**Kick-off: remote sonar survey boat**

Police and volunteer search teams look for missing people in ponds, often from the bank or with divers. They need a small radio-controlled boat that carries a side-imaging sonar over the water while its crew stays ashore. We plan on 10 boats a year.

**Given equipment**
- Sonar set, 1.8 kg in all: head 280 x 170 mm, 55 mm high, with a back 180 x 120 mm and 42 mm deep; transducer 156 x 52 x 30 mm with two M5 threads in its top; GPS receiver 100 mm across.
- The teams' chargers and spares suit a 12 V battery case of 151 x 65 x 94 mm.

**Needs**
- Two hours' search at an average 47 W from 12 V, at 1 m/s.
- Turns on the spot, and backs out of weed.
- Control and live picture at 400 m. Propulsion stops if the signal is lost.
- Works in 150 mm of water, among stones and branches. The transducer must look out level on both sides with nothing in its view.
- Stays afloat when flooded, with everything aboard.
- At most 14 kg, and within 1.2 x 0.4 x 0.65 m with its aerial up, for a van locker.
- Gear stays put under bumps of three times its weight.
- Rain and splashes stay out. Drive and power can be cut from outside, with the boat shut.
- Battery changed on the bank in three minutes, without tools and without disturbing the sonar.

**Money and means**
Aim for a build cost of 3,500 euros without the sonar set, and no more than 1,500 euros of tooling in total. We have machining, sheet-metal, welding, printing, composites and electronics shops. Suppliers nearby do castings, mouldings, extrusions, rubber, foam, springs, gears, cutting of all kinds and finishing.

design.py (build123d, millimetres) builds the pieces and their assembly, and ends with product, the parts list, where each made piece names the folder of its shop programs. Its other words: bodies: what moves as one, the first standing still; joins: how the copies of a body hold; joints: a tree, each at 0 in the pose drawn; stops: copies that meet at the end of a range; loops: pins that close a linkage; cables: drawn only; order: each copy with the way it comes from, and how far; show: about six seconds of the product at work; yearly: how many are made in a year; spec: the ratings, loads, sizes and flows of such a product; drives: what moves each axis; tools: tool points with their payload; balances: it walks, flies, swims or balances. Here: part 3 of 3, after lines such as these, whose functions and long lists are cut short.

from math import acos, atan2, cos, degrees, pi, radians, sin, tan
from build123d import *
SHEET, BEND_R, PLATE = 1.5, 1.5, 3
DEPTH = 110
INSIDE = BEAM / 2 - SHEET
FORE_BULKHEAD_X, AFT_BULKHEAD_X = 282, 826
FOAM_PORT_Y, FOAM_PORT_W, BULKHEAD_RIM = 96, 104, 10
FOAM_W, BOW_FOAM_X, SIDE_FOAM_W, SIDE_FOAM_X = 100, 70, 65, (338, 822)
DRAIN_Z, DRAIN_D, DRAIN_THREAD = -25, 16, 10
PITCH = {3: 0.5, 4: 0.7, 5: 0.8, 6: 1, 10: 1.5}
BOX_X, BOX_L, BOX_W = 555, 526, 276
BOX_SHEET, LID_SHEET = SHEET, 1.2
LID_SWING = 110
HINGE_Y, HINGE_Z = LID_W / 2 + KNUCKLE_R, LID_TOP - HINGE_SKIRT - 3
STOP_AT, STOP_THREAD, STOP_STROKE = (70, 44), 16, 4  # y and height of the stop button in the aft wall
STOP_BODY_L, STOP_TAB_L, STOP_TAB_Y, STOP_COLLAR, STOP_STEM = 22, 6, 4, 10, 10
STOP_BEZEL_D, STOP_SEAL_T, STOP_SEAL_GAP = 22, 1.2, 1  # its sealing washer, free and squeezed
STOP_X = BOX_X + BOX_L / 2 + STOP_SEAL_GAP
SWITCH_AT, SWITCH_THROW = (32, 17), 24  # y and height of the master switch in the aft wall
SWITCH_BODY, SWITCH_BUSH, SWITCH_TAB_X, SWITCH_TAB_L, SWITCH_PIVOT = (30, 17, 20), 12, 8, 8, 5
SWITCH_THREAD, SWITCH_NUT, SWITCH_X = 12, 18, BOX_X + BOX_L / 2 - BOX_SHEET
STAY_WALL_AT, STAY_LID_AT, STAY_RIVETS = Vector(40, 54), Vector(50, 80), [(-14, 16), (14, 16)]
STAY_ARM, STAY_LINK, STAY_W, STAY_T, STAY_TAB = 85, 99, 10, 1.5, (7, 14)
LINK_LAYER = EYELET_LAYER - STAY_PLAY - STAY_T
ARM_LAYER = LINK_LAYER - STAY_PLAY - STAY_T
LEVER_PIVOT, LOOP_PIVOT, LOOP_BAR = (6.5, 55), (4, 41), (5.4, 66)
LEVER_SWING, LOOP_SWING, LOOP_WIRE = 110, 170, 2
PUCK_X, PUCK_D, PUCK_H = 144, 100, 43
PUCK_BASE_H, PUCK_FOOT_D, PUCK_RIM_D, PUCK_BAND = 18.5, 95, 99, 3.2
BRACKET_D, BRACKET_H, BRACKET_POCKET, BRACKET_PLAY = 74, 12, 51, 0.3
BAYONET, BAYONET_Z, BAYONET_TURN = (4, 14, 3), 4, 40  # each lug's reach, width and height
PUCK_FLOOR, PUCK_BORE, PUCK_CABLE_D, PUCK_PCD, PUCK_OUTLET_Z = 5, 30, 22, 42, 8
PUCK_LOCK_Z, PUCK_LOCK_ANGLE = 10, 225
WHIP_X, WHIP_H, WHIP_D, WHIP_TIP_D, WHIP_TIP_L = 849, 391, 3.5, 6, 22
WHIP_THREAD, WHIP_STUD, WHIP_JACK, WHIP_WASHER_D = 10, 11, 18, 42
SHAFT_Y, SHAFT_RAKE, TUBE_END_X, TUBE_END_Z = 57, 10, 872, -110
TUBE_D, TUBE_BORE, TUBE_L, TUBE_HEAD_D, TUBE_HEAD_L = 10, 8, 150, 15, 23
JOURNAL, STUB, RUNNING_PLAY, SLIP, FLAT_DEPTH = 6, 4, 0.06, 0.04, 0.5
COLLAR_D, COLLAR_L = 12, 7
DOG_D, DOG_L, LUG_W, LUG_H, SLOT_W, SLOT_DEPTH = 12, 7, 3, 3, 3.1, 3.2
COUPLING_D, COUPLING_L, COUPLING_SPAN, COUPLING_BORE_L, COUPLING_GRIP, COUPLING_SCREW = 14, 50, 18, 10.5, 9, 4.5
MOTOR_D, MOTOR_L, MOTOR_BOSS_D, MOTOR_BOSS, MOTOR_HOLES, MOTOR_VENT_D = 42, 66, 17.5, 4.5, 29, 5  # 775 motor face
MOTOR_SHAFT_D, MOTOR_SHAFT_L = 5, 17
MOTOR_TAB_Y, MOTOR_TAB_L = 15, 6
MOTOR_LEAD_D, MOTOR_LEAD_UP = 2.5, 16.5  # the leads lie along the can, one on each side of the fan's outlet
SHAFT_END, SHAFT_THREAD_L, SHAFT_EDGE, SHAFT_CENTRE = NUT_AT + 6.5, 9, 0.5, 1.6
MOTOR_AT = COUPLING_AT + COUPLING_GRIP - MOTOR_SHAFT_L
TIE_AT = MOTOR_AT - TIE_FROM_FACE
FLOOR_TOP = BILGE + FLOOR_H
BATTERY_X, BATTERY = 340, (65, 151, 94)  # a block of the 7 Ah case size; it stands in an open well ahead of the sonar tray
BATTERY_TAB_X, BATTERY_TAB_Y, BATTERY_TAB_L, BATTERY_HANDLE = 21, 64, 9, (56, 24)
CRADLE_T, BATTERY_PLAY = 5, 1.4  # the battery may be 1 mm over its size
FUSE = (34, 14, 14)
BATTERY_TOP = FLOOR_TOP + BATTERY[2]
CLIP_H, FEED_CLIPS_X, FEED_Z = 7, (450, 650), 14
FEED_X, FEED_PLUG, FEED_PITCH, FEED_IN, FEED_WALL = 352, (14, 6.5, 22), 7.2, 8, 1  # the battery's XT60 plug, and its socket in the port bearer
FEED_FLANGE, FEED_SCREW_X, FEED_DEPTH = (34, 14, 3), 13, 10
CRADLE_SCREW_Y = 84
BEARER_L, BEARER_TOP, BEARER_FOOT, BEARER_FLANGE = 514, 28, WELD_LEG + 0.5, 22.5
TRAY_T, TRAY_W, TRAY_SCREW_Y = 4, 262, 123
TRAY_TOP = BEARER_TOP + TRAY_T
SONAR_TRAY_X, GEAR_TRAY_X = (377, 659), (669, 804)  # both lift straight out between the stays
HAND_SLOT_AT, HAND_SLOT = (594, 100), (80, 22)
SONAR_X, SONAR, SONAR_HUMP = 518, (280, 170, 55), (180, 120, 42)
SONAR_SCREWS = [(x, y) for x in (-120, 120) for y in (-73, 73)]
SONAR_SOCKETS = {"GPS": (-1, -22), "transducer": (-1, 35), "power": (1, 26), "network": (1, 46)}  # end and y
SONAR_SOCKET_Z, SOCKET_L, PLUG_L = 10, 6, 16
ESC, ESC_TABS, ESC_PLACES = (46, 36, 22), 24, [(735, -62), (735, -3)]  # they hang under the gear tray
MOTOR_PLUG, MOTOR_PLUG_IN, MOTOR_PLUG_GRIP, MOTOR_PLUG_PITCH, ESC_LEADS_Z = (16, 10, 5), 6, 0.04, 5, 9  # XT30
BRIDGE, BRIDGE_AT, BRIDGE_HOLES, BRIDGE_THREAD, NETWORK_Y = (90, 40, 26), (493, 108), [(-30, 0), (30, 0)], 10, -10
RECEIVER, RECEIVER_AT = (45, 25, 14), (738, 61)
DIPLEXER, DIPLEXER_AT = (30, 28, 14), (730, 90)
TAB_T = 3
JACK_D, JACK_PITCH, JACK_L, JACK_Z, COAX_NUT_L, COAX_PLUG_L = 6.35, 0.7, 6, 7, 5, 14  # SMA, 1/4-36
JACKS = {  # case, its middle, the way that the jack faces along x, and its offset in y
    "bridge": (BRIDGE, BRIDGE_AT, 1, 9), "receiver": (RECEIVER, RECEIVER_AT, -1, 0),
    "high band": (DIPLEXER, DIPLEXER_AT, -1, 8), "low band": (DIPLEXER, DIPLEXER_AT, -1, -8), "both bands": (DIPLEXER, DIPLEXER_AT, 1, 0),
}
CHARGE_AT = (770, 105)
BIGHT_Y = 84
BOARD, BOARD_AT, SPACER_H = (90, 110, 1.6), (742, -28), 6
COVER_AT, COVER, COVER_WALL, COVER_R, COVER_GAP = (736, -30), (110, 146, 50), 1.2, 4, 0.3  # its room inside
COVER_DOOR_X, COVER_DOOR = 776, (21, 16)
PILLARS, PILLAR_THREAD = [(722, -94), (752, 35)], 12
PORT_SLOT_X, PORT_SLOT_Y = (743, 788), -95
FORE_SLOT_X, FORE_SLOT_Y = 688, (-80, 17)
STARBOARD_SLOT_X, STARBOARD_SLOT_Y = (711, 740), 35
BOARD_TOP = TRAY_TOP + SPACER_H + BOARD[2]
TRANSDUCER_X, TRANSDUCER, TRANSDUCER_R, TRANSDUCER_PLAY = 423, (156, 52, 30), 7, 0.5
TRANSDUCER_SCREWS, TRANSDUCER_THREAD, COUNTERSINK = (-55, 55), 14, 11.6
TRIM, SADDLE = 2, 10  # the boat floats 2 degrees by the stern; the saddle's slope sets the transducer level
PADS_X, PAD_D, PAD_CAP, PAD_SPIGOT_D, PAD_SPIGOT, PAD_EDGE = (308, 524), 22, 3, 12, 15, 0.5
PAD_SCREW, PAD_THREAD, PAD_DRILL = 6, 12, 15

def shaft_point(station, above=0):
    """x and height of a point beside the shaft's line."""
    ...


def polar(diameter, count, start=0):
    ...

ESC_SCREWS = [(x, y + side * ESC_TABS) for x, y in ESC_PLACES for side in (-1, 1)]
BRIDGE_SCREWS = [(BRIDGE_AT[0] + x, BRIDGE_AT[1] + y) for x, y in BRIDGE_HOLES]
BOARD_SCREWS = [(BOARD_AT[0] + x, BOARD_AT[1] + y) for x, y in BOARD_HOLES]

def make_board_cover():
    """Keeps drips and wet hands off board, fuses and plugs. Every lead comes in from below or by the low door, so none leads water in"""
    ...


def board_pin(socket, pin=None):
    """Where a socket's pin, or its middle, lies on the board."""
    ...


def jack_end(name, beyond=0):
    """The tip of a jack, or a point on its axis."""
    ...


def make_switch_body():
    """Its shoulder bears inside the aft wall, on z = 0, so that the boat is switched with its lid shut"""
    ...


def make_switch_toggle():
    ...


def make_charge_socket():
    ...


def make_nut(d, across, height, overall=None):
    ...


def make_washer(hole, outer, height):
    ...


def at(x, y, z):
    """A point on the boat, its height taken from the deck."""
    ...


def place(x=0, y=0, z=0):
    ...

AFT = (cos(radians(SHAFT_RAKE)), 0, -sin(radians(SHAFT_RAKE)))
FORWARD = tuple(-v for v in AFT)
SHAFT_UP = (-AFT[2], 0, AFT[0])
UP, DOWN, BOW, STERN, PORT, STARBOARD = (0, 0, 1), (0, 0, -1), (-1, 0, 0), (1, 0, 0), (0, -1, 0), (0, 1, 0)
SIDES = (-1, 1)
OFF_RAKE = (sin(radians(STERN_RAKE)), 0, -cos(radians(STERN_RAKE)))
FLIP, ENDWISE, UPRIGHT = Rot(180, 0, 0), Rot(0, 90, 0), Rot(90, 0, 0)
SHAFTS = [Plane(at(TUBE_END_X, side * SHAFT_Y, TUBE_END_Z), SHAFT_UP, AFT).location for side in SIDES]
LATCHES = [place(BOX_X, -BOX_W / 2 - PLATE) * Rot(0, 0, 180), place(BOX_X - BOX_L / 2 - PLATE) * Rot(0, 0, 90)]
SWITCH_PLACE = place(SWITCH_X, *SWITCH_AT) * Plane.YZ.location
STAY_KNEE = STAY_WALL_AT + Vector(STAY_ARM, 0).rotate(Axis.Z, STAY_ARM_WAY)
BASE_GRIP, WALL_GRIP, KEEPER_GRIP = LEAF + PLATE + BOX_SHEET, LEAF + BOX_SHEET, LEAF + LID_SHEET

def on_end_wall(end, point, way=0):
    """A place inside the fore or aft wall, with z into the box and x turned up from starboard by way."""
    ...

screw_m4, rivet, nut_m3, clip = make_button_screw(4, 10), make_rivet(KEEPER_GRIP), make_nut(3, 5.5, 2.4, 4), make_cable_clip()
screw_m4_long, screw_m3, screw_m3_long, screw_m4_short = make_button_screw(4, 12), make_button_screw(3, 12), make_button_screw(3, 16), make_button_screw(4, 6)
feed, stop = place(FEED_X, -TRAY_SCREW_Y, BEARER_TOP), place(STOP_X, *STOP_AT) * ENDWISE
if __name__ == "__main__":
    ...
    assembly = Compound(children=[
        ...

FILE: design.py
        place(*COVER_AT, TRAY_TOP) * make_board_cover(),  # Board cover-1
        *[place(x, y, TRAY_TOP) * screw_m3 for x, y in ESC_SCREWS],  # Unit screw
        *[feed * Pos(way * FEED_SCREW_X, 0, FEED_FLANGE[2]) * screw_m3 for way in SIDES],  # Unit screw
        *[place(x, y, BEARER_TOP) * FLIP * screw_m3 for x, y in BRIDGE_SCREWS],  # Unit screw
        *[place(x, y, BEARER_TOP) * FLIP * nut_m3 for x, y in BOARD_SCREWS],  # Nut M3
        *[place(x, y, BEARER_TOP - TAB_T) * FLIP * nut_m3 for x, y in ESC_SCREWS],  # Nut M3
        *[feed * Pos(way * FEED_SCREW_X, 0, -SHEET) * FLIP * nut_m3 for way in SIDES],  # Nut M3
        SWITCH_PLACE * make_switch_body(),  # Master switch-1
        SWITCH_PLACE * Pos(0, 0, SWITCH_PIVOT) * Rot(0, -SWITCH_THROW / 2, 0) * make_switch_toggle(),  # Switch toggle-1
        SWITCH_PLACE * Pos(0, 0, BOX_SHEET + (STOP_SEAL_GAP - STOP_SEAL_T) / 2) * make_washer(SWITCH_THREAD, SWITCH_NUT, STOP_SEAL_T),  # Switch seal-1
        SWITCH_PLACE * Pos(0, 0, BOX_SHEET + STOP_SEAL_GAP) * make_nut(SWITCH_THREAD, SWITCH_NUT, 6),  # Switch nut-1
        place(*CHARGE_AT, TRAY_TOP) * make_charge_socket(),  # Charging socket-1
        place(*CHARGE_AT, BEARER_TOP) * FLIP * make_nut(8, 13, 4),  # Socket nut-1
    ])


# ---------------------------------------------------------------- Product
ALLOY, BAR, STAINLESS = "aluminium 5052-H32", "aluminium 6061-T6", "stainless steel 316"
WHITE, STEEL, BLACK, BRIGHT = "white paint", "stainless steel", "black plastic", "aluminium"
# The six foam blocks hold 10.6 L about midships. With the other solids, a swamped boat displaces 15.7 L: it keeps 3 kg in reserve, and its trays above water.
FLOAT = ("foam", "#9cc4e4 foam")
MADE = {
    "Bottom": (ALLOY, WHITE), "Deck shell": (ALLOY, WHITE), "Fore bulkhead": (ALLOY, WHITE), "Aft bulkhead": (ALLOY, WHITE), "Floor": (ALLOY, WHITE),
    "Skeg": (ALLOY, WHITE), "Tube strut": (ALLOY, WHITE), "Keel": (ALLOY, WHITE), "Heel skid": (ALLOY, WHITE), "Standpipe": (BAR, WHITE), "Transducer pad": (BAR, WHITE),
    "Drain boss": (BAR, WHITE), "Tube sleeve": (BAR, WHITE), "Box wall": (ALLOY, WHITE), "Hinge wall": (ALLOY, WHITE), "Latch strap": (ALLOY, WHITE), "Lid": (ALLOY, WHITE),
    "Bow foam": FLOAT, "Side foam": FLOAT, "Stern foam": FLOAT,
    "Lid gasket": ("foam", "black foam"), "Sonar pad": ("foam", "black foam"), "Puck gasket": ("foam", "black foam"),
    "Eyelet": (ALLOY, WHITE), "Whip washer": (ALLOY, BRIGHT),
    "Bow bumper": ("ASA", BLACK), "Tray bearer": (ALLOY, BRIGHT), "Motor mount": (ALLOY, BRIGHT), "Shaft": (STAINLESS, STEEL), "Transducer fairing": ("HDPE", BLACK),
    "Battery cradle": ("ABS", "grey plastic"), "Sonar tray": ("ABS", "grey plastic"), "Gear tray": ("ABS", "grey plastic"), "Power board": ("FR4", "green"),
    "Board cover": ("ASA", "grey plastic"),
}
STANDARD = {
    "Clinch nut M4": "CLINCH M4", "Clinch nut M5": "CLINCH M5", "Clinch nut M6": "CLINCH M6",
    "Rivet": f"RIVET 3x{KEEPER_GRIP:g}", "Wall rivet": f"RIVET 3x{WALL_GRIP:g}", "Long rivet": f"RIVET 3x{BASE_GRIP:g}",
    "Strap nut": "ISO4032 M5", "Whip nut": "ISO4035 M10x1", "Set screw": "ISO4026 M3x4", "Propeller nut": "ISO10511 M4",
    "Motor screw": "ISO7380 M4x6", "Screw M4": "ISO7380 M4x10", "Sonar screw": "ISO7380 M4x12", "Hinge screw": "ISO7380 M4x6", "Stay clip": "DIN6799 4",
    "Transducer screw": "ISO10642 M5x20", "Fairing screw": "ISO7380 M6x12",
    "Board screw": "ISO7380 M3x16", "Unit screw": "ISO7380 M3x12", "Nut M3": "ISO10511 M3", "Switch nut": "ISO4035 M12x1", "Socket nut": "ISO4035 M8x1",
}


def unit(name, material, finish, grams, **more):
    return {"bought": name, "material": material, "finish": finish, "grams": grams, **more}


def thread(d, start, end, male=False, pitch=None):
    return {"male": male, "d": d, "pitch": pitch or PITCH[d], "from": list(start), "to": list(end)}


def set_screw_thread(z, inner, outer):
    return thread(3, (outer / 2, 0, z), (inner / 2, 0, z))


def jack_threads(case):
    return [thread(JACK_D, (way * size[0] / 2, y, JACK_Z), (way * (size[0] / 2 + JACK_L), y, JACK_Z), True, JACK_PITCH) for size, _, way, y in JACKS.values() if size == case]


HINGE = "stainless continuous offset hinge 360 mm"
STAY = "stainless folding lid stay 184 mm with wall plate, one of a handed pair"
LATCH = "stainless over-centre draw latch 58 x 15 mm with keeper"
MOTOR = "brushed DC motor 775 size, self-cooled, 12 V 50 W, 4800 rpm, with 470 nF suppressor"
TUBE = "stainless stern tube 10 x 150 mm for a 6 mm shaft, with polymer bushes, lip seal and grease nipple"
PUCK = "marine GPS receiver puck 100 mm, 12 V 0.5 W"
STOP = "emergency stop button 16 mm, IP67, latching, one normally closed contact 24 V 3 A"
SWITCH = "sealed toggle switch, IP67, single pole, 12 V 30 A"
pieces = {name: {"folder": name.lower().replace(" ", "_"), "material": material, "finish": finish} for name, (material, finish) in MADE.items()}
pieces |= {name: {"bought": size, "material": STAINLESS, "finish": STEEL} for name, size in STANDARD.items()}
pieces |= {
    "Wall screw": {"bought": "ISO7380 M5x10", "material": STAINLESS, "finish": WHITE},
    "Puck lock screw": {"bought": "ISO4026 M4x10", "material": STAINLESS, "finish": "blackened steel"},
    "Charging socket": {"bought": "JACK 5.5x2.1", "finish": BLACK},
    "Pipe bung": unit("slit cable bung 21 mm for a 5 mm lead", "rubber EPDM", "black rubber", 6),
    "Drain plug": unit("nylon drain plug M10 with bonded seal", "PA6", "white plastic", 3, threads=[thread(DRAIN_THREAD, (0, 0, 0), (0, 0, -10), True)]),
    "Tow eye": unit("small eye bolt M6 x 18", STAINLESS, "blackened steel", 9, threads=[thread(6, (0, 0, 0), (0, 0, -18), True)]),
    "Hinge wall leaf": unit(HINGE, "stainless steel 304", STEEL, 127),
    "Hinge lid leaf": unit(HINGE, "stainless steel 304", STEEL, 55),
    "Stay plate": unit(STAY, "stainless steel 304", STEEL, 11),
    "Fore stay arm": unit(STAY, "stainless steel 304", STEEL, 13),
    "Aft stay arm": unit(STAY, "stainless steel 304", STEEL, 13),
    "Stay link": unit(STAY, "stainless steel 304", STEEL, 12),
    "Stay pin": unit("grooved clevis pin 5 x 7", STAINLESS, STEEL, 1.6),
    "Vent patch": unit("self-adhesive membrane vent 15 mm", "PET", "white plastic", 0.1),
    "Cable clip": unit("self-adhesive cable clip 7 mm", "PA6", "white plastic", 1),
    "Cable tie": unit("heat-stabilised cable tie 200 x 3.6 mm", "PA6", BLACK, 1),
    "Battery fuse": unit("sealed in-line mini blade fuse holder with fuse, 32 V 30 A", "TPU", BLACK, 12),
    "Latch base": unit(LATCH, "stainless steel 304", STEEL, 5),
    "Latch lever": unit(LATCH, "stainless steel 304", "#4a4642 steel", 8),
    "Latch loop": unit(LATCH, "stainless spring steel 301", STEEL, 2),
    "Latch keeper": unit(LATCH, "stainless steel 304", STEEL, 3),
    "GPS receiver": unit(PUCK, "ASA", "white plastic", 110),
    "Puck seal": unit(PUCK, "rubber EPDM", "black rubber", 5),
    "Puck base": unit(PUCK, "ASA", "white plastic", 60,
                      threads=[thread(4, *[(*polar(d, 1, PUCK_LOCK_ANGLE)[0], PUCK_LOCK_Z) for d in (PUCK_RIM_D, BRACKET_D + 2 * BRACKET_PLAY)])]),
    "Puck bracket": unit("surface-mount bracket supplied with the puck", "ASA", "white plastic", 32),
    "Deck grommet": unit("slit grommet for a 22 mm hole and a 5 mm lead", "rubber EPDM", "black rubber", 2),
    "Whip": unit("dual-band whip antenna 390 mm, 900 MHz and 2.4 GHz, bulkhead base with SMA jack", "stainless steel 304", "black paint", 60,
                 threads=[thread(WHIP_THREAD, (0, 0, 0), (0, 0, -WHIP_STUD), True, 1), thread(JACK_D, (0, 0, -WHIP_STUD), (0, 0, -WHIP_JACK), True, JACK_PITCH)]),
    "Stern tube": unit(TUBE, STAINLESS, STEEL, 52),
    "Bush": unit(TUBE, "acetal (POM)", "grey plastic", 0.4),
    "Shaft seal": unit(TUBE, "rubber NBR", "black rubber", 0.5),
    "Thrust washer": unit("polymer thrust washer 6 x 15 x 1.5", "acetal (POM)", "white plastic", 0.3),
    "Collar": unit("shaft collar 6 x 12 x 7", STAINLESS, STEEL, 4, threads=[set_screw_thread(COLLAR_L / 2, JOURNAL, COLLAR_D)]),
    "Drive dog": unit("drive dog for a 4 mm propeller shaft", STAINLESS, STEEL, 6, threads=[set_screw_thread(DOG_L / 2, STUB, DOG_D)]),
    "Coupling": unit("model boat double universal coupling, 5 to 6 mm, acetal with brass hubs", "acetal (POM)", BLACK, 20,
                     threads=[set_screw_thread(COUPLING_SCREW, MOTOR_SHAFT_D, COUPLING_D), set_screw_thread(COUPLING_L - COUPLING_SCREW, JOURNAL, COUPLING_D)]),
    "Port propeller": unit("propeller 55 x 38 mm, three blades, left hand, 4 mm dog drive", "brass CC754S", "brass", 28),
    "Starboard propeller": unit("propeller 55 x 38 mm, three blades, right hand, 4 mm dog drive", "brass CC754S", "brass", 28),
    "Motor can": unit(MOTOR, "steel DC01", "zinc steel", 225, threads=[thread(4, (x, y, 0), (x, y, -6)) for x, y in polar(MOTOR_HOLES, 2, 90)]),
    "Motor armature": unit(MOTOR, "steel C45", "steel", 120),
    "Transducer": unit("side-imaging sonar transducer 83/200/455/800 kHz, for a fairing block", "ABS", BLACK, 380,
                       threads=[thread(5, (x, 0, 0), (x, 0, -TRANSDUCER_THREAD)) for x in TRANSDUCER_SCREWS]),
    "Fairing washer": unit("wide washer ISO 7093, 6.4 x 18 x 1.6", STAINLESS, STEEL, 2.8),
    "Battery plug": unit("keyed plug XT60", "PA6", "yellow plastic", 4),
    "Battery socket": unit("keyed panel socket XT60", "PA6", "yellow plastic", 6),
    "Cover pillar": unit("nylon hexagon pillar M4 x 50", "PA6", "white plastic", 3,
                         threads=[thread(4, (0, 0, 0), (0, 0, PILLAR_THREAD)), thread(4, (0, 0, COVER[2]), (0, 0, COVER[2] - PILLAR_THREAD))]),
    "Battery": unit("lithium iron phosphate battery 12.8 V 10 Ah, 20 A and 50 A for 10 s, with protection board and thermistor", "ABS", "#c9ccc8 plastic", 1300),
    "Battery strap": unit("hook-and-loop cinch strap 20 mm", "fabric", "black fabric", 8),
    "Sonar head": unit("side-imaging sonar head with card recorder, 12 V 10 W", "PC-ABS", "#33363a plastic", 1250,
                       threads=[thread(4, (x, y, 0), (x, y, 9)) for x, y in SONAR_SCREWS]),
    "Sonar plug": unit("keyed waterproof cable plug 9 mm", "TPU", "black rubber", 5),
    "Speed controller": unit("reversing brushed speed controller 12 V 15 A with current limit and foldback, waterproof", BAR, "#b3261e anodised aluminium", 45),
    "Motor plug": unit("keyed plug XT30", "PA6", "yellow plastic", 1),
    "Coax plug": unit("SMA crimp plug for 2.5 mm coax", "brass C360", "gold", 3, threads=[thread(JACK_D, (0, 0, -COAX_NUT_L), (0, 0, 0), pitch=JACK_PITCH)]),
    "Thumb screw": unit("captive knurled thumb screw M4 x 10", STAINLESS, STEEL, 8, threads=[thread(4, (0, 0, 0), (0, 0, -10), True)]),
    "Wireless bridge": unit("wireless Ethernet bridge 2.4 GHz, 12 V 3 W", "ABS", "#e6e6e0 plastic", 95,
                            threads=jack_threads(BRIDGE) + [thread(3, (x, y, 0), (x, y, BRIDGE_THREAD)) for x, y in BRIDGE_HOLES]),
    "Receiver": unit("six-channel radio control receiver 900 MHz, 5 V 0.3 W, with failsafe", "ABS", BLACK, 15, threads=jack_threads(RECEIVER)),
    "Diplexer": unit("passive antenna diplexer 900 MHz and 2.4 GHz, SMA", BAR, BRIGHT, 28, threads=jack_threads(DIPLEXER)),
    "Board spacer": unit("nylon spacer 3.2 x 6 x 6", "PA6", "white plastic", 0.2),
    "Master switch": unit(SWITCH, "PA6-GF30 V0", BLACK, 26, threads=[thread(SWITCH_THREAD, (0, 0, 0), (0, 0, SWITCH_BUSH), True, 1)]),
    "Switch seal": unit("sealing washer 12 x 18 x 1.2", "rubber EPDM", "black rubber", 0.2),
    "Switch toggle": unit(SWITCH, "brass C360", "chrome", 4),
    "Stop switch": unit(STOP, "PA6-GF30 V0", "yellow plastic", 14, threads=[thread(STOP_THREAD, (0, 0, 0), (0, 0, -10), True, 1)]),
    "Stop button": unit(STOP, "PA6", "red plastic", 6),
    "Stop seal": unit("sealing washer 16 x 22 x 1.2", "rubber EPDM", "black rubber", 0.3),
    "Stop nut": unit("panel nut M16 x 1", "PA6", BLACK, 1, threads=[thread(STOP_THREAD, (0, 0, 0), (0, 0, 4), pitch=1)]),
}
for name, planned in {
    "Transducer pad": [thread(PAD_SCREW, (0, 0, -SHEET - PAD_SPIGOT), (0, 0, PAD_THREAD - SHEET - PAD_SPIGOT))],
    "Shaft": [thread(4, (0, 0, SHAFT_END), (0, 0, SHAFT_END - SHAFT_THREAD_L), True)],
}.items():
    pieces[name]["threads"] = planned


def copies(name, *numbers):
    return [f"{name}-{n}" for n in numbers]


def run(name, first, last):
    return copies(name, *range(first, last + 1))


def put(names, way=UP, travel=30, **more):
    names = [names] if isinstance(names, str) else names
    return {"put": names, **({} if "path" in more or "in_place" in more else {"from": list(way), "travel": travel}), **more}


def first(name):
    return {"put": [name]}


def scaled(way, distance):
    return [distance * v for v in way]


def latches_at(lever, loop):
    return {f"{side} {part}": angle for side in LATCH_NAMES for part, angle in (("latch", lever), ("loop", loop))}


def on_latch(k, out, z):
    return list((LATCHES[k] * Pos(0, out, z)).position)


SHAFT_NAMES, LATCH_NAMES, LATCH_OUT, LATCH_AXES = ("port", "starboard"), ("port", "front"), (PORT, BOW), (BOW, STARBOARD)
TOGGLE_WAY = (cos(radians(SWITCH_THROW / 2)), -sin(radians(SWITCH_THROW / 2)), 0)
SADDLE_UP = (-sin(radians(TRIM)), 0, cos(radians(TRIM)))
PROPELLERS = ("Port propeller-1", "Starboard propeller-1")
bodies = {
    "hull": [],
    "lid": ["Lid-1", "Lid gasket-1", "Hinge lid leaf-1", *run("Rivet", 1, 9), *run("Latch keeper", 1, 2), *run("Eyelet", 1, 2), *run("Stay pin", 1, 2), *run("Stay clip", 1, 2)],
    "toggle": ["Switch toggle-1"],
    "mushroom": ["Stop button-1"],
}
joints = [
    {"name": "lid", "type": "hinge", "on": "hull", "moves": "lid", "at": at(BOX_X, HINGE_Y, HINGE_Z), "axis": BOW, "range": [0, LID_SWING], "holds_by": "hand",
     "after": latches_at(LEVER_SWING, -LOOP_SWING)},
    {"name": "master switch", "type": "hinge", "on": "hull", "moves": "toggle", "at": at(SWITCH_X + SWITCH_PIVOT, *SWITCH_AT), "axis": UP, "range": [0, SWITCH_THROW],
     "holds_by": ["Master switch-1", "Switch toggle-1"]},
    {"name": "stop button", "type": "slide", "on": "hull", "moves": "mushroom", "at": at(STOP_X, *STOP_AT), "axis": BOW, "range": [0, STOP_STROKE],
     "holds_by": ["Stop switch-1", "Stop button-1"]},
]
stops = [
    {"joint": "lid", "at": 0, "between": ["Lid gasket-1", "Box wall-1"]},
    {"joint": "lid", "at": LID_SWING, "between": ["Stay link-1", "Fore stay arm-1"]},
]
joins = [[f"{name}-1", other, "weld"] for name, other in [  # TIG, unbroken wherever water can reach; the beads are not drawn
    ("Deck shell", "Bottom-1"), ("Fore bulkhead", "Bottom-1"), ("Aft bulkhead", "Bottom-1"), ("Fore bulkhead", "Deck shell-1"), ("Aft bulkhead", "Deck shell-1"),
    ("Floor", "Bottom-1"), ("Standpipe", "Bottom-1"), ("Keel", "Bottom-1"), ("Drain boss", "Bottom-1"),
    ("Box wall", "Deck shell-1"), ("Hinge wall", "Deck shell-1"), ("Hinge wall", "Box wall-1")]]
joins += [[part, "Bottom-1", "weld"] for part in run("Heel skid", 1, 2) + run("Transducer pad", 1, 2)]
joins += [[eyelet, "Lid-1", "weld"] for eyelet in run("Eyelet", 1, 2)]
joins += [[nut, sheet, "press"] for sheet, nuts in [
    ("Floor-1", run("Clinch nut M4", 1, 12)), ("Deck shell-1", run("Clinch nut M4", 13, 15)), ("Bottom-1", ["Clinch nut M6-1"]),
    ("Tray bearer-1", run("Clinch nut M4", 16, 19) + run("Clinch nut M5", 1, 3)), ("Tray bearer-2", run("Clinch nut M4", 20, 23) + run("Clinch nut M5", 4, 6)),
    ("Hinge wall-1", run("Clinch nut M4", 24, 28)), ("Standpipe-1", ["Pipe bung-1"])] for nut in nuts]
joins += [[f"{name} foam-{n}", "Deck shell-1", "glue"] for name in ("Bow", "Side", "Stern") for n in (1, 2)]
joins += [[part, ground, "glue"] for ground, parts in [  # self-adhesive backs, or double-sided tape
    ("Lid-1", ["Lid gasket-1"]), ("Box wall-1", ["Vent patch-1"]), ("Gear tray-1", ["Receiver-1", "Diplexer-1"]),
    ("Battery-1", ["Battery fuse-1"]), ("Battery cradle-1", ["Cable clip-1"]), ("Tray bearer-1", run("Cable clip", 2, 3))] for part in parts]
joins += [[part, wall, "glue"] for wall, parts in [  # screws and rivets hold these; the bond is only a bed of sealant
    ("Box wall-1", [*run("Latch strap", 1, 2), "Tray bearer-1", *copies("Wall screw", 1, 3)]),
    ("Latch strap-1", ["Wall screw-2", "Latch base-1"]), ("Latch base-1", run("Long rivet", 1, 2)),
    ("Latch strap-2", ["Wall screw-7", "Latch base-2"]), ("Latch base-2", run("Long rivet", 3, 4)),
    ("Hinge wall-1", ["Hinge wall leaf-1", "Tray bearer-2", *run("Wall screw", 4, 6)]), ("Hinge wall leaf-1", run("Hinge screw", 1, 5)),
    ("Deck shell-1", ["Whip-1"]), ("Bow bumper-1", ["Bottom-1", "Tow eye-1"])] for part in parts]
joins += [[belt, "Battery-1", "tie"] for belt in run("Battery strap", 1, 2)]  # cinched round battery and floor, and shut by hook and loop
joins += [["Deck grommet-1", "Deck shell-1", "snap"]]
joins += [[plug, "Sonar head-1", "press"] for plug in run("Sonar plug", 1, 4)]  # pushed in and pulled out by hand
joins += [[f"Motor plug-{n}", f"Speed controller-{n}", "press"] for n in (1, 2)]  # likewise
joins += [["Battery plug-1", "Battery socket-1", "press"]]  # likewise
# Screws that turn or shake take a medium threadlocker. The propeller nuts take 1 N m, which puts 130 MPa on the shaft's shoulder.
drives, loops, drive_line_steps, tube_steps, latch_steps, stay_steps, pin_steps = [], [], [], [], [], [], []
for k, side in enumerate(SHAFT_NAMES):
    n = k + 1
    screws = run("Set screw", 4 * k + 1, 4 * k + 4)
    aft_washer, fore_washer = run("Thrust washer", 2 * k + 1, 2 * n)
    bodies[f"{side} shaft"] = [f"{name}-{n}" for name in ("Shaft", "Collar", "Drive dog", "Coupling", "Motor armature", "Propeller nut")] + [PROPELLERS[k], aft_washer, fore_washer, *screws]
    joints.append({"name": f"{side} propeller", "type": "hinge", "on": "hull", "moves": f"{side} shaft", "at": list(SHAFTS[k].position), "axis": FORWARD if k else AFT})
    # Direct drive. The motor (0.65 ohm, 0.0235 N m/A) gives 0.08 N m at 4,100 rpm on 3.8 A, and loses 13 W: about 55 K through its own fan and its mount.
    # Its controller allows 12 A, which is the peak, for 2 s, and then 4.5 A: a winding that weed has stalled takes 13 W, no fuse opens, and it can be backed off.
    # The propeller asks 0.03 N m at 1 m/s, 0.07 at 1.4 m/s, and 0.08 at the bollard, where it pushes 12 N.
    drives.append({"joint": f"{side} propeller", "by": [f"Motor can-{n}", f"Motor armature-{n}"], "rated": 0.08, "peak": 0.27, "speed": 4100 * 6, "brake": False})
    joins += [[f"{name}-{n}", "Bottom-1", "weld"] for name in ("Tube sleeve", "Skeg", "Tube strut")]
    joins += [[f"{name}-{n}", f"Tube sleeve-{n}", "weld"] for name in ("Skeg", "Tube strut")]
    joins += [[f"Stern tube-{n}", f"Tube sleeve-{n}", "glue"]]  # 0.2 mm of epoxy with spacer beads seals it and keeps the two metals apart
    joins += [[f"Cable tie-{n}", f"Motor can-{n}", "tie"]]
    tube_steps += [put(f"Tube strut-{n}", OFF_RAKE, 60), put(f"Skeg-{n}", OFF_RAKE, 70), put(f"Tube sleeve-{n}", FORWARD, 110)]
    drive_line_steps += [
        put([f"Stern tube-{n}", *run("Bush", 2 * k + 1, 2 * n), f"Shaft seal-{n}"], path=[scaled(FORWARD, TUBE_L - 15), scaled(UP, 200)]),
        put(f"Shaft-{n}", path=[scaled(FORWARD, TUBE_L + SHAFT_END + 2), scaled(UP, 200)]), put(aft_washer, AFT, 35), put(f"Drive dog-{n}", AFT, 35), put(screws[0], SHAFT_UP, 10),
        put(fore_washer, FORWARD, 24), put(f"Collar-{n}", FORWARD, 22), put(screws[1], SHAFT_UP, 10),
        put(PROPELLERS[k], AFT, 30), put(f"Propeller nut-{n}", AFT, 10),
        {"group": f"{side} motor", "steps": [{"put": [f"Motor can-{n}", f"Motor armature-{n}"]}, put(f"Motor mount-{n}", AFT, 20), put(run("Motor screw", 2 * k + 1, 2 * n), AFT, 10),
                                             put(f"Coupling-{n}", AFT, 14), put(screws[3], SHAFT_UP, 10)]},
        put(f"@{side} motor", path=[scaled(FORWARD, COUPLING_GRIP + 2), scaled(UP, 200)]), put(run("Screw M4", 4 * k + 1, 4 * n), UP, 15), put(screws[2], SHAFT_UP, 10),
        put(f"Cable tie-{n}", in_place="tied"),
    ]
for k, side in enumerate(LATCH_NAMES):
    n = k + 1
    bodies[f"{side} lever"], bodies[f"{side} loop"] = [f"Latch lever-{n}"], [f"Latch loop-{n}"]
    joints += [
        {"name": f"{side} latch", "type": "hinge", "on": "hull", "moves": f"{side} lever", "at": on_latch(k, *LEVER_PIVOT), "axis": LATCH_AXES[k], "range": [0, LEVER_SWING],
         "holds_by": [f"Latch loop-{n}", f"Latch keeper-{n}"], "after": {f"{side} loop": -LEVER_SWING}},  # its whole swing needs the loop off the hook
        {"name": f"{side} loop", "type": "hinge", "on": f"{side} lever", "moves": f"{side} loop", "at": on_latch(k, *LOOP_PIVOT), "axis": LATCH_AXES[k], "slack": True},
    ]
    stops.append({"joint": f"{side} latch", "at": 0, "between": [f"Latch lever-{n}", f"Latch base-{n}"]})
    latch_steps += [put(f"Latch strap-{n}", LATCH_OUT[k], 10), put([f"Latch base-{n}", f"Latch lever-{n}", f"Latch loop-{n}"], LATCH_OUT[k], 20), put(run("Long rivet", 2 * k + 1, 2 * n), LATCH_OUT[k], 10)]
# The open lid leans on its stays by its own weight. Ashore the boat heels over at 21 N on its edge, which pulls 60 N in each stay and bends the hinge wall with 40 MPa.
for n, (end, name, inward) in enumerate(zip(SIDES, ("fore", "aft"), (STERN, BOW)), 1):
    arm, link = f"{name.capitalize()} stay arm-1", f"Stay link-{n}"
    foot, knee, top = (list((on_end_wall(end, point) * Pos(0, 0, layer + STAY_T / 2)).position) for point, layer in ((STAY_WALL_AT, ARM_LAYER), (STAY_KNEE, LINK_LAYER), (STAY_LID_AT, LINK_LAYER)))
    bodies[f"{name} stay arm"], bodies[f"{name} stay link"] = [arm], [link]
    joints += [
        {"name": f"{name} stay foot", "type": "hinge", "on": "hull", "moves": f"{name} stay arm", "at": foot, "axis": BOW},
        {"name": f"{name} stay knee", "type": "hinge", "on": f"{name} stay arm", "moves": f"{name} stay link", "at": knee, "axis": BOW},
    ]
    loops.append({"between": [f"{name} stay link", "lid"], "at": top, "axis": BOW})
    stay_steps += [put([f"Stay plate-{n}", arm, link], inward, 15), put(run("Wall rivet", 2 * n - 1, 2 * n), inward, 15)]
    pin_steps += [put(f"Stay pin-{n}", inward, 10), put(f"Stay clip-{n}", STARBOARD, 10)]


def foam_way(side, along):
    """Out through the bulkhead's port and up through the hatch."""
    return [[0, side * (FOAM_PORT_Y + FOAM_W / 2 - INSIDE), 0], [along, 0, 0], [0, -side * 20, 0], scaled(UP, 210)]


order = [
    first("Bottom-1"), put("Clinch nut M6-1", STERN, 10),
    {"group": "floor", "steps": [first("Floor-1"), put(run("Clinch nut M4", 1, 12), DOWN, 15)]},
    put(run("Transducer pad", 1, 2)), put("Standpipe-1"), put("@floor", UP, 80), put("Drain boss-1", STERN, 15), put(["Keel-1", *run("Heel skid", 1, 2)], DOWN), *tube_steps,
    put(["Fore bulkhead-1", "Aft bulkhead-1"]),
    {"group": "deck", "steps": [first("Deck shell-1"), put(run("Clinch nut M4", 13, 15), DOWN, 10)]}, put("@deck", UP, 120),
    {"group": "hinge wall", "steps": [first("Hinge wall-1"), put(run("Clinch nut M4", 24, 28), PORT, 5)]}, put("Box wall-1"), put("@hinge wall", STARBOARD),
    # The hull is now leak-tested and painted.
    put("Vent patch-1", BOW),
    put("Whip-1"), *[put(part, path=[scaled(DOWN, 30), scaled(BOW, 80), scaled(UP, 140)]) for part in ("Whip washer-1", "Whip nut-1", "Coax plug-6")],
    *[put(f"Bow foam-{k + 1}", path=foam_way(side, 294)) for k, side in enumerate(SIDES)],
    *[put(f"Stern foam-{k + 1}", path=foam_way(side, -190)) for k, side in enumerate(SIDES)],
    *[put(f"Side foam-{k + 1}", path=[scaled(BOW, 25), [0, -side * 28, 0], scaled(UP, 210)]) for k, side in enumerate(SIDES)],
    # Latches and stays are riveted in the bare, open box, with room for snap and dolly on both sides.
    *latch_steps, *stay_steps,
    put("Stop seal-1", STERN, 10), put(["Stop switch-1", "Stop button-1"], STERN, 35), put("Stop nut-1", BOW, 30),
    put(["Master switch-1", "Switch toggle-1"], path=[scaled(BOW, SWITCH_BUSH + 1), scaled(TOGGLE_WAY, -50), scaled(UP, 110)]),
    *[put(part, path=[scaled(STERN, SWITCH_BUSH - BOX_SHEET + 0.5), scaled(TOGGLE_WAY, 25)]) for part in ("Switch seal-1", "Switch nut-1")],
    put("Drain plug-1", STERN, 15), put("Bow bumper-1", BOW), put("Tow eye-1", BOW, 25),
    put("Deck grommet-1", UP, 6), put("Puck gasket-1"), put("Puck bracket-1"), put(run("Screw M4", 9, 11)), put("Puck gasket-2"),
    put(["Puck base-1", "Puck seal-1", "GPS receiver-1"], turn={"at": at(PUCK_X, 0, 0), "axis": UP, "angle": BAYONET_TURN}),
    put("Puck lock screw-1", (*polar(2, 1, PUCK_LOCK_ANGLE)[0], 0), 12),
    *drive_line_steps,
    {"group": "transducer", "steps": [first("Transducer fairing-1"), put("Transducer-1", scaled(SADDLE_UP, -1), 50), put(run("Transducer screw", 1, 2), SADDLE_UP, 25)]},
    put("@transducer", DOWN), put(run("Fairing washer", 1, 2), DOWN, 40), put(run("Fairing screw", 1, 2), DOWN, 50), put("Pipe bung-1"),
    put("Battery cradle-1", path=[scaled(UP, 10), scaled(STERN, 12), scaled(UP, 200)]), put(run("Screw M4", 12, 15)), put("Cable clip-1", UP, 210),
    *[{"group": f"bearer {k + 1}", "steps": [first(f"Tray bearer-{k + 1}"), put(run("Clinch nut M4", 16 + 4 * k, 19 + 4 * k), DOWN, 5), put(run("Clinch nut M5", 1 + 3 * k, 3 + 3 * k), way, 5), *more]}
      for k, (way, more) in enumerate(((STARBOARD, [put("Battery socket-1"), put(run("Unit screw", 5, 6)), put(run("Nut M3", 9, 10), DOWN, 10), put(run("Cable clip", 2, 3), STARBOARD)]), (PORT, [])))],
    *[put(f"@bearer {k + 1}", path=[scaled(way, 5), scaled(UP, 100)]) for k, way in enumerate((STARBOARD, PORT))],
    put(run("Wall screw", 1, 3), PORT, 15), put(run("Wall screw", 4, 6), STARBOARD, 15), put("Wall screw-7", BOW, 15), put("Strap nut-1", STERN, 10),
    {"group": "sonar", "steps": [first("Sonar tray-1"), put("Sonar pad-1"), put("Sonar head-1", UP, 50), put(run("Sonar screw", 1, 4), DOWN, 15), put("Wireless bridge-1", UP, 60),
                                 put(run("Unit screw", 7, 8), DOWN, 15), put(run("Sonar plug", 1, 2), BOW, 8), put(run("Sonar plug", 3, 4), STERN, 8)]},
    {"group": "gear", "steps": [first("Gear tray-1"), put("Charging socket-1"), put("Socket nut-1", DOWN, 15), put(run("Speed controller", 1, 2), DOWN), put(run("Unit screw", 1, 4)),
                                put(run("Nut M3", 5, 8), DOWN), put(run("Board spacer", 1, 4)), put("Power board-1"), put(run("Board screw", 1, 4)), put(run("Nut M3", 1, 4), DOWN),
                                put(run("Cover pillar", 1, 2)), put(run("Screw M4", 16, 17), DOWN), put(["Receiver-1", "Diplexer-1"])]},
    put("@gear", UP, 110), put(run("Motor plug", 1, 2), path=[scaled(BOW, 70), scaled(UP, 110)]), put("@sonar", UP, 115), put(run("Thumb screw", 1, 8)),
    put(copies("Coax plug", 1, 5), STERN, 8), put(run("Coax plug", 2, 4), BOW, 8), put("Board cover-1", UP, 70), put(run("Thumb screw", 9, 10)),
    # The battery goes in last, and is changed the same way: lid up, one plug, two straps, and out by its handle.
    {"group": "battery", "steps": [first("Battery-1"), put("Battery fuse-1")]}, put("@battery", UP, 200), put(run("Battery strap", 1, 2), in_place="threaded"), put("Battery plug-1"),
    # The lid is painted and riveted before its gasket is glued in.
    {"group": "lid", "steps": [first("Lid-1"), put(run("Eyelet", 1, 2), DOWN, 45), put("Latch keeper-1", PORT, 10), put(run("Rivet", 6, 7), PORT, 10),
                               put("Latch keeper-2", BOW, 10), put(run("Rivet", 8, 9), BOW, 10),
                               put(["Hinge wall leaf-1", "Hinge lid leaf-1"], STARBOARD, 15), put(run("Rivet", 1, 5), STARBOARD, 10), put("Lid gasket-1", DOWN, 45)]},
    # It goes on with the latches undone, is screwed to the wall from outside, and is then raised on its hinge to pin the stays.
    put("@lid", UP, 70, aside={f"Latch loop-{k + 1}": scaled(way, 6) for k, way in enumerate(LATCH_OUT)}), put(run("Hinge screw", 1, 5), STARBOARD, 10), *pin_steps,
]


def lead(d, finish, *corners):
    """A cable along straight runs, with bends of four diameters where there is room."""
    points = [Vector(at(*p)) for p in corners]
    ways = [(b - a).normalized() for a, b in zip(points, points[1:])]
    runs = [(b - a).length for a, b in zip(points, points[1:])]
    through = [(points[0], ways[0])]
    for k in range(1, len(points) - 1):
        room = min(runs[k - 1] * (0.9 if k == 1 else 0.48), runs[k] * (0.9 if k == len(runs) - 1 else 0.48))
        back = min(4 * d * tan(radians(ways[k - 1].get_angle(ways[k])) / 2), room)
        through += [(points[k] - ways[k - 1] * back, ways[k - 1]), (points[k] + ways[k] * back, ways[k])]
    through.append((points[-1], ways[-1]))
    return {"d": d, "finish": finish, "through": [["hull", [round(v, 2) for v in p], [round(v, 3) for v in way]] for p, way in through]}


def to_board(socket, pin, height):
    """The last two corners of a lead that drops into a socket on the board."""
    x, y = (a + b for a, b in zip(BOARD_AT, board_pin(socket, pin)))
    return (x, y, height), (x, y, BOARD_TOP)


def up_a_slot(socket, pin, low, high, x=None, y=None):
    """From under the tray, up a slot at x or y, and over into a socket."""
    over, end = to_board(socket, pin, high)
    x, y = x or over[0], y or over[1]
    return (x, y, low), (x, y, high), over, end


def sonar_contacts(name, aside=0):
    """Where a lead's cores, having passed through its plug, meet the head's socket."""
    end, y = SONAR_SOCKETS[name]
    return SONAR_X + end * SONAR_HUMP[0] / 2, y + aside, SONAR_SOCKET_Z


# Rails
#   12 V battery: 12.8 V 10 Ah block > 30 A in-line fuse > XT60 plug and socket beside it > J1 > J2 > master switch (30 A) in the aft wall, which cuts every rail below but charging; 2.5 mm2 leads; 25.3 A at most, for 2 s.
#   12 V drives: relay K1 (40 A) > 15 A fuses F5 and F6 > J3 and J4 > controllers > XT30 plugs > motors, 3.8 A each at rated load and 12 A at most; 1.5 mm2 leads.
#     The fuses open only on a short, and each long before the battery's.
#   12 V sonar: 3 A fuse F2 and LC filter > J5 sonar head (0.8 A; it feeds the GPS puck and the transducer) and J6 bridge (0.25 A).
#   5 V radio: 0.5 A fuse F4 > regulator U1, 0.1 A > mixer U2 and, by J8, the receiver. J9 and J10 carry the 1 to 2 ms pulses.
#   Stop: F4 > J11 > stop button outside the aft wall > coil of K1, 0.08 A. Pushed in or unplugged, it cuts both drives, and leaves sonar and radios on.
#   Afloat, the receiver's failsafe sends 1.5 ms. The mixer's firmware is loaded at the test pads and is no part of this design
#   Charging: socket > J7 > 3 A fuse F3 > battery, ahead of the switch.
#   There are no brakes, encoders or powered fans. Receiver and bridge share the whip through the diplexer.
RED, DARK, GREY, ORANGE, YELLOW, BLUE = "red rubber", "black rubber", "grey rubber", "orange rubber", "yellow rubber", "blue rubber"
POLES = ((1, DARK, -1), (2, RED, 1))  # pin, colour, side
ESC_Z, FUSE_Z, FEED_Y = BEARER_TOP - ESC_LEADS_Z, BATTERY_TOP + FUSE[2] / 2, BOX_SHEET + SHEET + CLIP_H - BOX_W / 2
HAND_SLOT_END = HAND_SLOT_AT[0] - HAND_SLOT[0] / 2
cables = [lead(3.2, RED, (BATTERY_X + BATTERY_TAB_X, BATTERY_TAB_Y, FUSE_Z), (BATTERY_X + BATTERY_TAB_X, FUSE[0] / 2, FUSE_Z))]

for pin, colour, way in POLES:
    x, y, pin_x, seat = BATTERY_X + way * BATTERY_TAB_X, -FUSE[0] / 2 if way > 0 else BATTERY_TAB_Y, FEED_X + way * FEED_PITCH / 2, BEARER_TOP + FEED_FLANGE[2] - FEED_IN
    cables.append(lead(3.2, colour, (x, y, FUSE_Z), (x, -80, FUSE_Z), (pin_x, -95, 60), (pin_x, -TRAY_SCREW_Y, 60), (pin_x, -TRAY_SCREW_Y, seat)))
    z, low = FEED_Z + 1.7 * way, 3 + 2 * way
    cables.append(lead(3.2, colour, (pin_x, -TRAY_SCREW_Y, BEARER_TOP - FEED_DEPTH), (pin_x, -TRAY_SCREW_Y, low), (FEED_X + 40, -TRAY_SCREW_Y, low), (FEED_CLIPS_X[0] - 25, FEED_Y, z),
                       (FEED_CLIPS_X[1] + 70 + 5 * way, FEED_Y, z), *up_a_slot("J1", pin, 8 - 2 * way, 78, y=PORT_SLOT_Y)))
    x, y, riser_x = SWITCH_X - SWITCH_BODY[2] - SWITCH_TAB_L, SWITCH_AT[0] + way * SWITCH_TAB_X, to_board("J2", None, 0)[0][0] - 11 * way
    cables.append(lead(3.2, RED, (x, y, SWITCH_AT[1]), (x - 17 - 3 * way, y, SWITCH_AT[1]), (x - 17 - 3 * way, y - 45, -4), *up_a_slot("J2", pin, -4, 72, riser_x, PORT_SLOT_Y)))
    x, y = CHARGE_AT[0] - 2 * way, CHARGE_AT[1]
    cables.append(lead(1.6, colour, (x, y, TRAY_TOP - 13), (x, y, 2), (x + 6, y - 40, -10), (x + 6, -40, -10), *up_a_slot("J7", pin, 0, 66 + way, PORT_SLOT_X[1] - 7 - 1.5 * way, PORT_SLOT_Y)))
    x, y, z = sonar_contacts("power", -way)
    cables.append(lead(1.6, colour, (x, y, z), (GEAR_TRAY_X[0], y, z), *up_a_slot("J5", pin, z, 62, y=STARBOARD_SLOT_Y - way)))
    x, y, z = BRIDGE_AT[0] + BRIDGE[0] / 2, BRIDGE_AT[1] - 1 + way, TRAY_TOP + BRIDGE[2] - 4
    cables.append(lead(1.6, colour, (x, y, z), (HAND_SLOT_END + 13, y, z), (HAND_SLOT_END + 13, y, 2), *up_a_slot("J6", pin, 2, 62, y=STARBOARD_SLOT_Y + way)))
    x, y, z, door_x = STOP_X - STOP_BODY_L - STOP_TAB_L, STOP_AT[0] + way * STOP_TAB_Y, STOP_AT[1], COVER_DOOR_X + 5 - 2 * way
    cables.append(lead(1.6, YELLOW, (x, y, z), (door_x, y, z), (door_x, 52, z - 4), *up_a_slot("J11", pin, z - 4, 70 + way, door_x, STARBOARD_SLOT_Y)))
for (x, y), supply, signal, side in zip(ESC_PLACES, ("J3", "J4"), ("J9", "J10"), SIDES):
    face, tip = x - ESC[0] / 2, MOTOR_AT - MOTOR_L - MOTOR_TAB_L
    along_can = [shaft_point(*p) for p in ((TIE_AT + 10, MOTOR_LEAD_UP), (tip - 9, MOTOR_LEAD_UP), (tip - 9, 0), (tip, 0))]
    for (pin, colour, way), phase in zip(POLES, (BLUE, YELLOW)):
        inlet, outlet, tab = y + 12 + 1.5 * way, y + way * MOTOR_PLUG_PITCH / 2, side * SHAFT_Y + way * MOTOR_TAB_Y
        cables.append(lead(2.5, colour, (face, inlet, ESC_Z), *up_a_slot(supply, pin, ESC_Z, 72, FORE_SLOT_X, inlet)))
        # Silicone leads, too short from tie to plug to reach a coupling. Their plugs are pulled with the sonar tray out, before the gear tray is lifted.
        cables.append(lead(MOTOR_LEAD_D, phase, (face + MOTOR_PLUG_IN, outlet, ESC_Z), (FORE_SLOT_X, outlet, ESC_Z), *[(u, tab, z) for u, z in along_can]))
    cables.append(lead(2, ORANGE, (face, y - 12, ESC_Z), *up_a_slot(signal, None, ESC_Z, 60, FORE_SLOT_X, y - 12)))
gps, transducer, network = (sonar_contacts(name) for name in ("GPS", "transducer", "network"))
channels, riser_x, link_z = (RECEIVER_AT[0] + 12, RECEIVER_AT[1]), gps[0] - SOCKET_L - PLUG_L - 18, TRAY_TOP + BRIDGE[2] / 2
bridge, high, receiver, low, both = (jack_end(name) for name in ("bridge", "high band", "receiver", "low band", "both bands"))
turn_x, drop_x, door_x, link_y = receiver[0] - COAX_PLUG_L - 10, GEAR_TRAY_X[1] + 4, COVER_DOOR_X - 6, BRIDGE_AT[1] + NETWORK_Y
clip_z, bulkhead_x = FLOOR_TOP + CRADLE_T + CLIP_H, FORE_BULKHEAD_X + 11
cables += [
    lead(2.5, GREY, bridge, (SONAR_TRAY_X[1] - 45, *bridge[1:]), (SONAR_TRAY_X[1], *high[1:]), high),
    lead(2.5, GREY, receiver, (turn_x, *receiver[1:]), (turn_x, *low[1:]), low),
    lead(2.5, GREY, both, (drop_x, *both[1:]), (drop_x, both[1], -46), (drop_x + 8, 0, -46), (WHIP_X, 0, -46), (WHIP_X, 0, -WHIP_JACK)),
    lead(2.4, ORANGE, (*channels, TRAY_TOP + RECEIVER[2] + 4), (*channels, 62), (door_x, channels[1], 62), (door_x, channels[1], 39), *up_a_slot("J8", None, 39, 64, door_x, STARBOARD_SLOT_Y)),
    lead(4.5, BLUE, network, (network[0] + 42, *network[1:]), (network[0] + 42, link_y, network[2]), (HAND_SLOT_END + 10, link_y, network[2]), (HAND_SLOT_END + 10, link_y, link_z),
         (BRIDGE_AT[0] + BRIDGE[0] / 2 + 4, link_y, link_z)),
    # These two pass clear of the battery's way, and unplug from its well before the sonar tray is lifted out for service.
    lead(4.5, DARK, (PUCK_X, 0, PUCK_OUTLET_Z), (PUCK_X, 0, -45), (bulkhead_x - 40, 0, -70), (bulkhead_x, -22, -75), (bulkhead_x, -CRADLE_SCREW_Y, clip_z), (riser_x + 10, -CRADLE_SCREW_Y, clip_z),
         (riser_x, gps[1], -40), (riser_x, *gps[1:]), gps),
    # It rises from the transducer's top straight into the standpipe: none of it lies in the water's way.
    lead(5, DARK, (TRANSDUCER_X, 0, 5 - DEPTH - SADDLE), (TRANSDUCER_X, 0, -14), (TRANSDUCER_X, BIGHT_Y, -14), (TRANSDUCER_X, BIGHT_Y, clip_z), (riser_x, BIGHT_Y, clip_z),
         (riser_x, transducer[1], -50), (riser_x, *transducer[1:]), transducer),
]

product = {
    "name": "Remote sonar search boat",
    "yearly": 10,
    "pieces": pieces, "bodies": bodies, "joins": joins, "joints": joints, "loops": loops, "stops": stops, "drives": drives, "cables": cables, "order": order,
    "tools": [{"on": "Sonar tray-1", "at": at(SONAR_X, 0, TRAY_TOP), "payload_kg": 1.8}],
    "balances": True,  # it floats
    "show": [
        {"move": {"port propeller": 1080, "starboard propeller": 1080}, "seconds": 1.5, "steady": True},  # a search lane
        {"move": {"port propeller": 360, "starboard propeller": 1800}, "seconds": 1, "steady": True},  # a turn on the spot
        {"move": {"port propeller": 1080, "starboard propeller": 2520}, "seconds": 1, "steady": True},  # the lane back
        {"move": {"stop button": STOP_STROKE}, "seconds": 0.2},  # back at the bank, the drives are cut
        {"move": {"master switch": SWITCH_THROW}, "seconds": 0.4},
        {"move": latches_at(40, -18), "seconds": 0.2, "steady": True},  # the loops ride up out of their hooks
        {"move": latches_at(62, -29.5), "seconds": 0.1, "steady": True},
        {"move": latches_at(LEVER_SWING, -LOOP_SWING), "seconds": 0.4},
        {"move": {"lid": LID_SWING}, "seconds": 1.5},  # the card comes out for review, and the battery for a fresh one
    ],
    "spec": {"grams": 11000, "volts": 12, "watts": 47, "run_hours": 2},
}
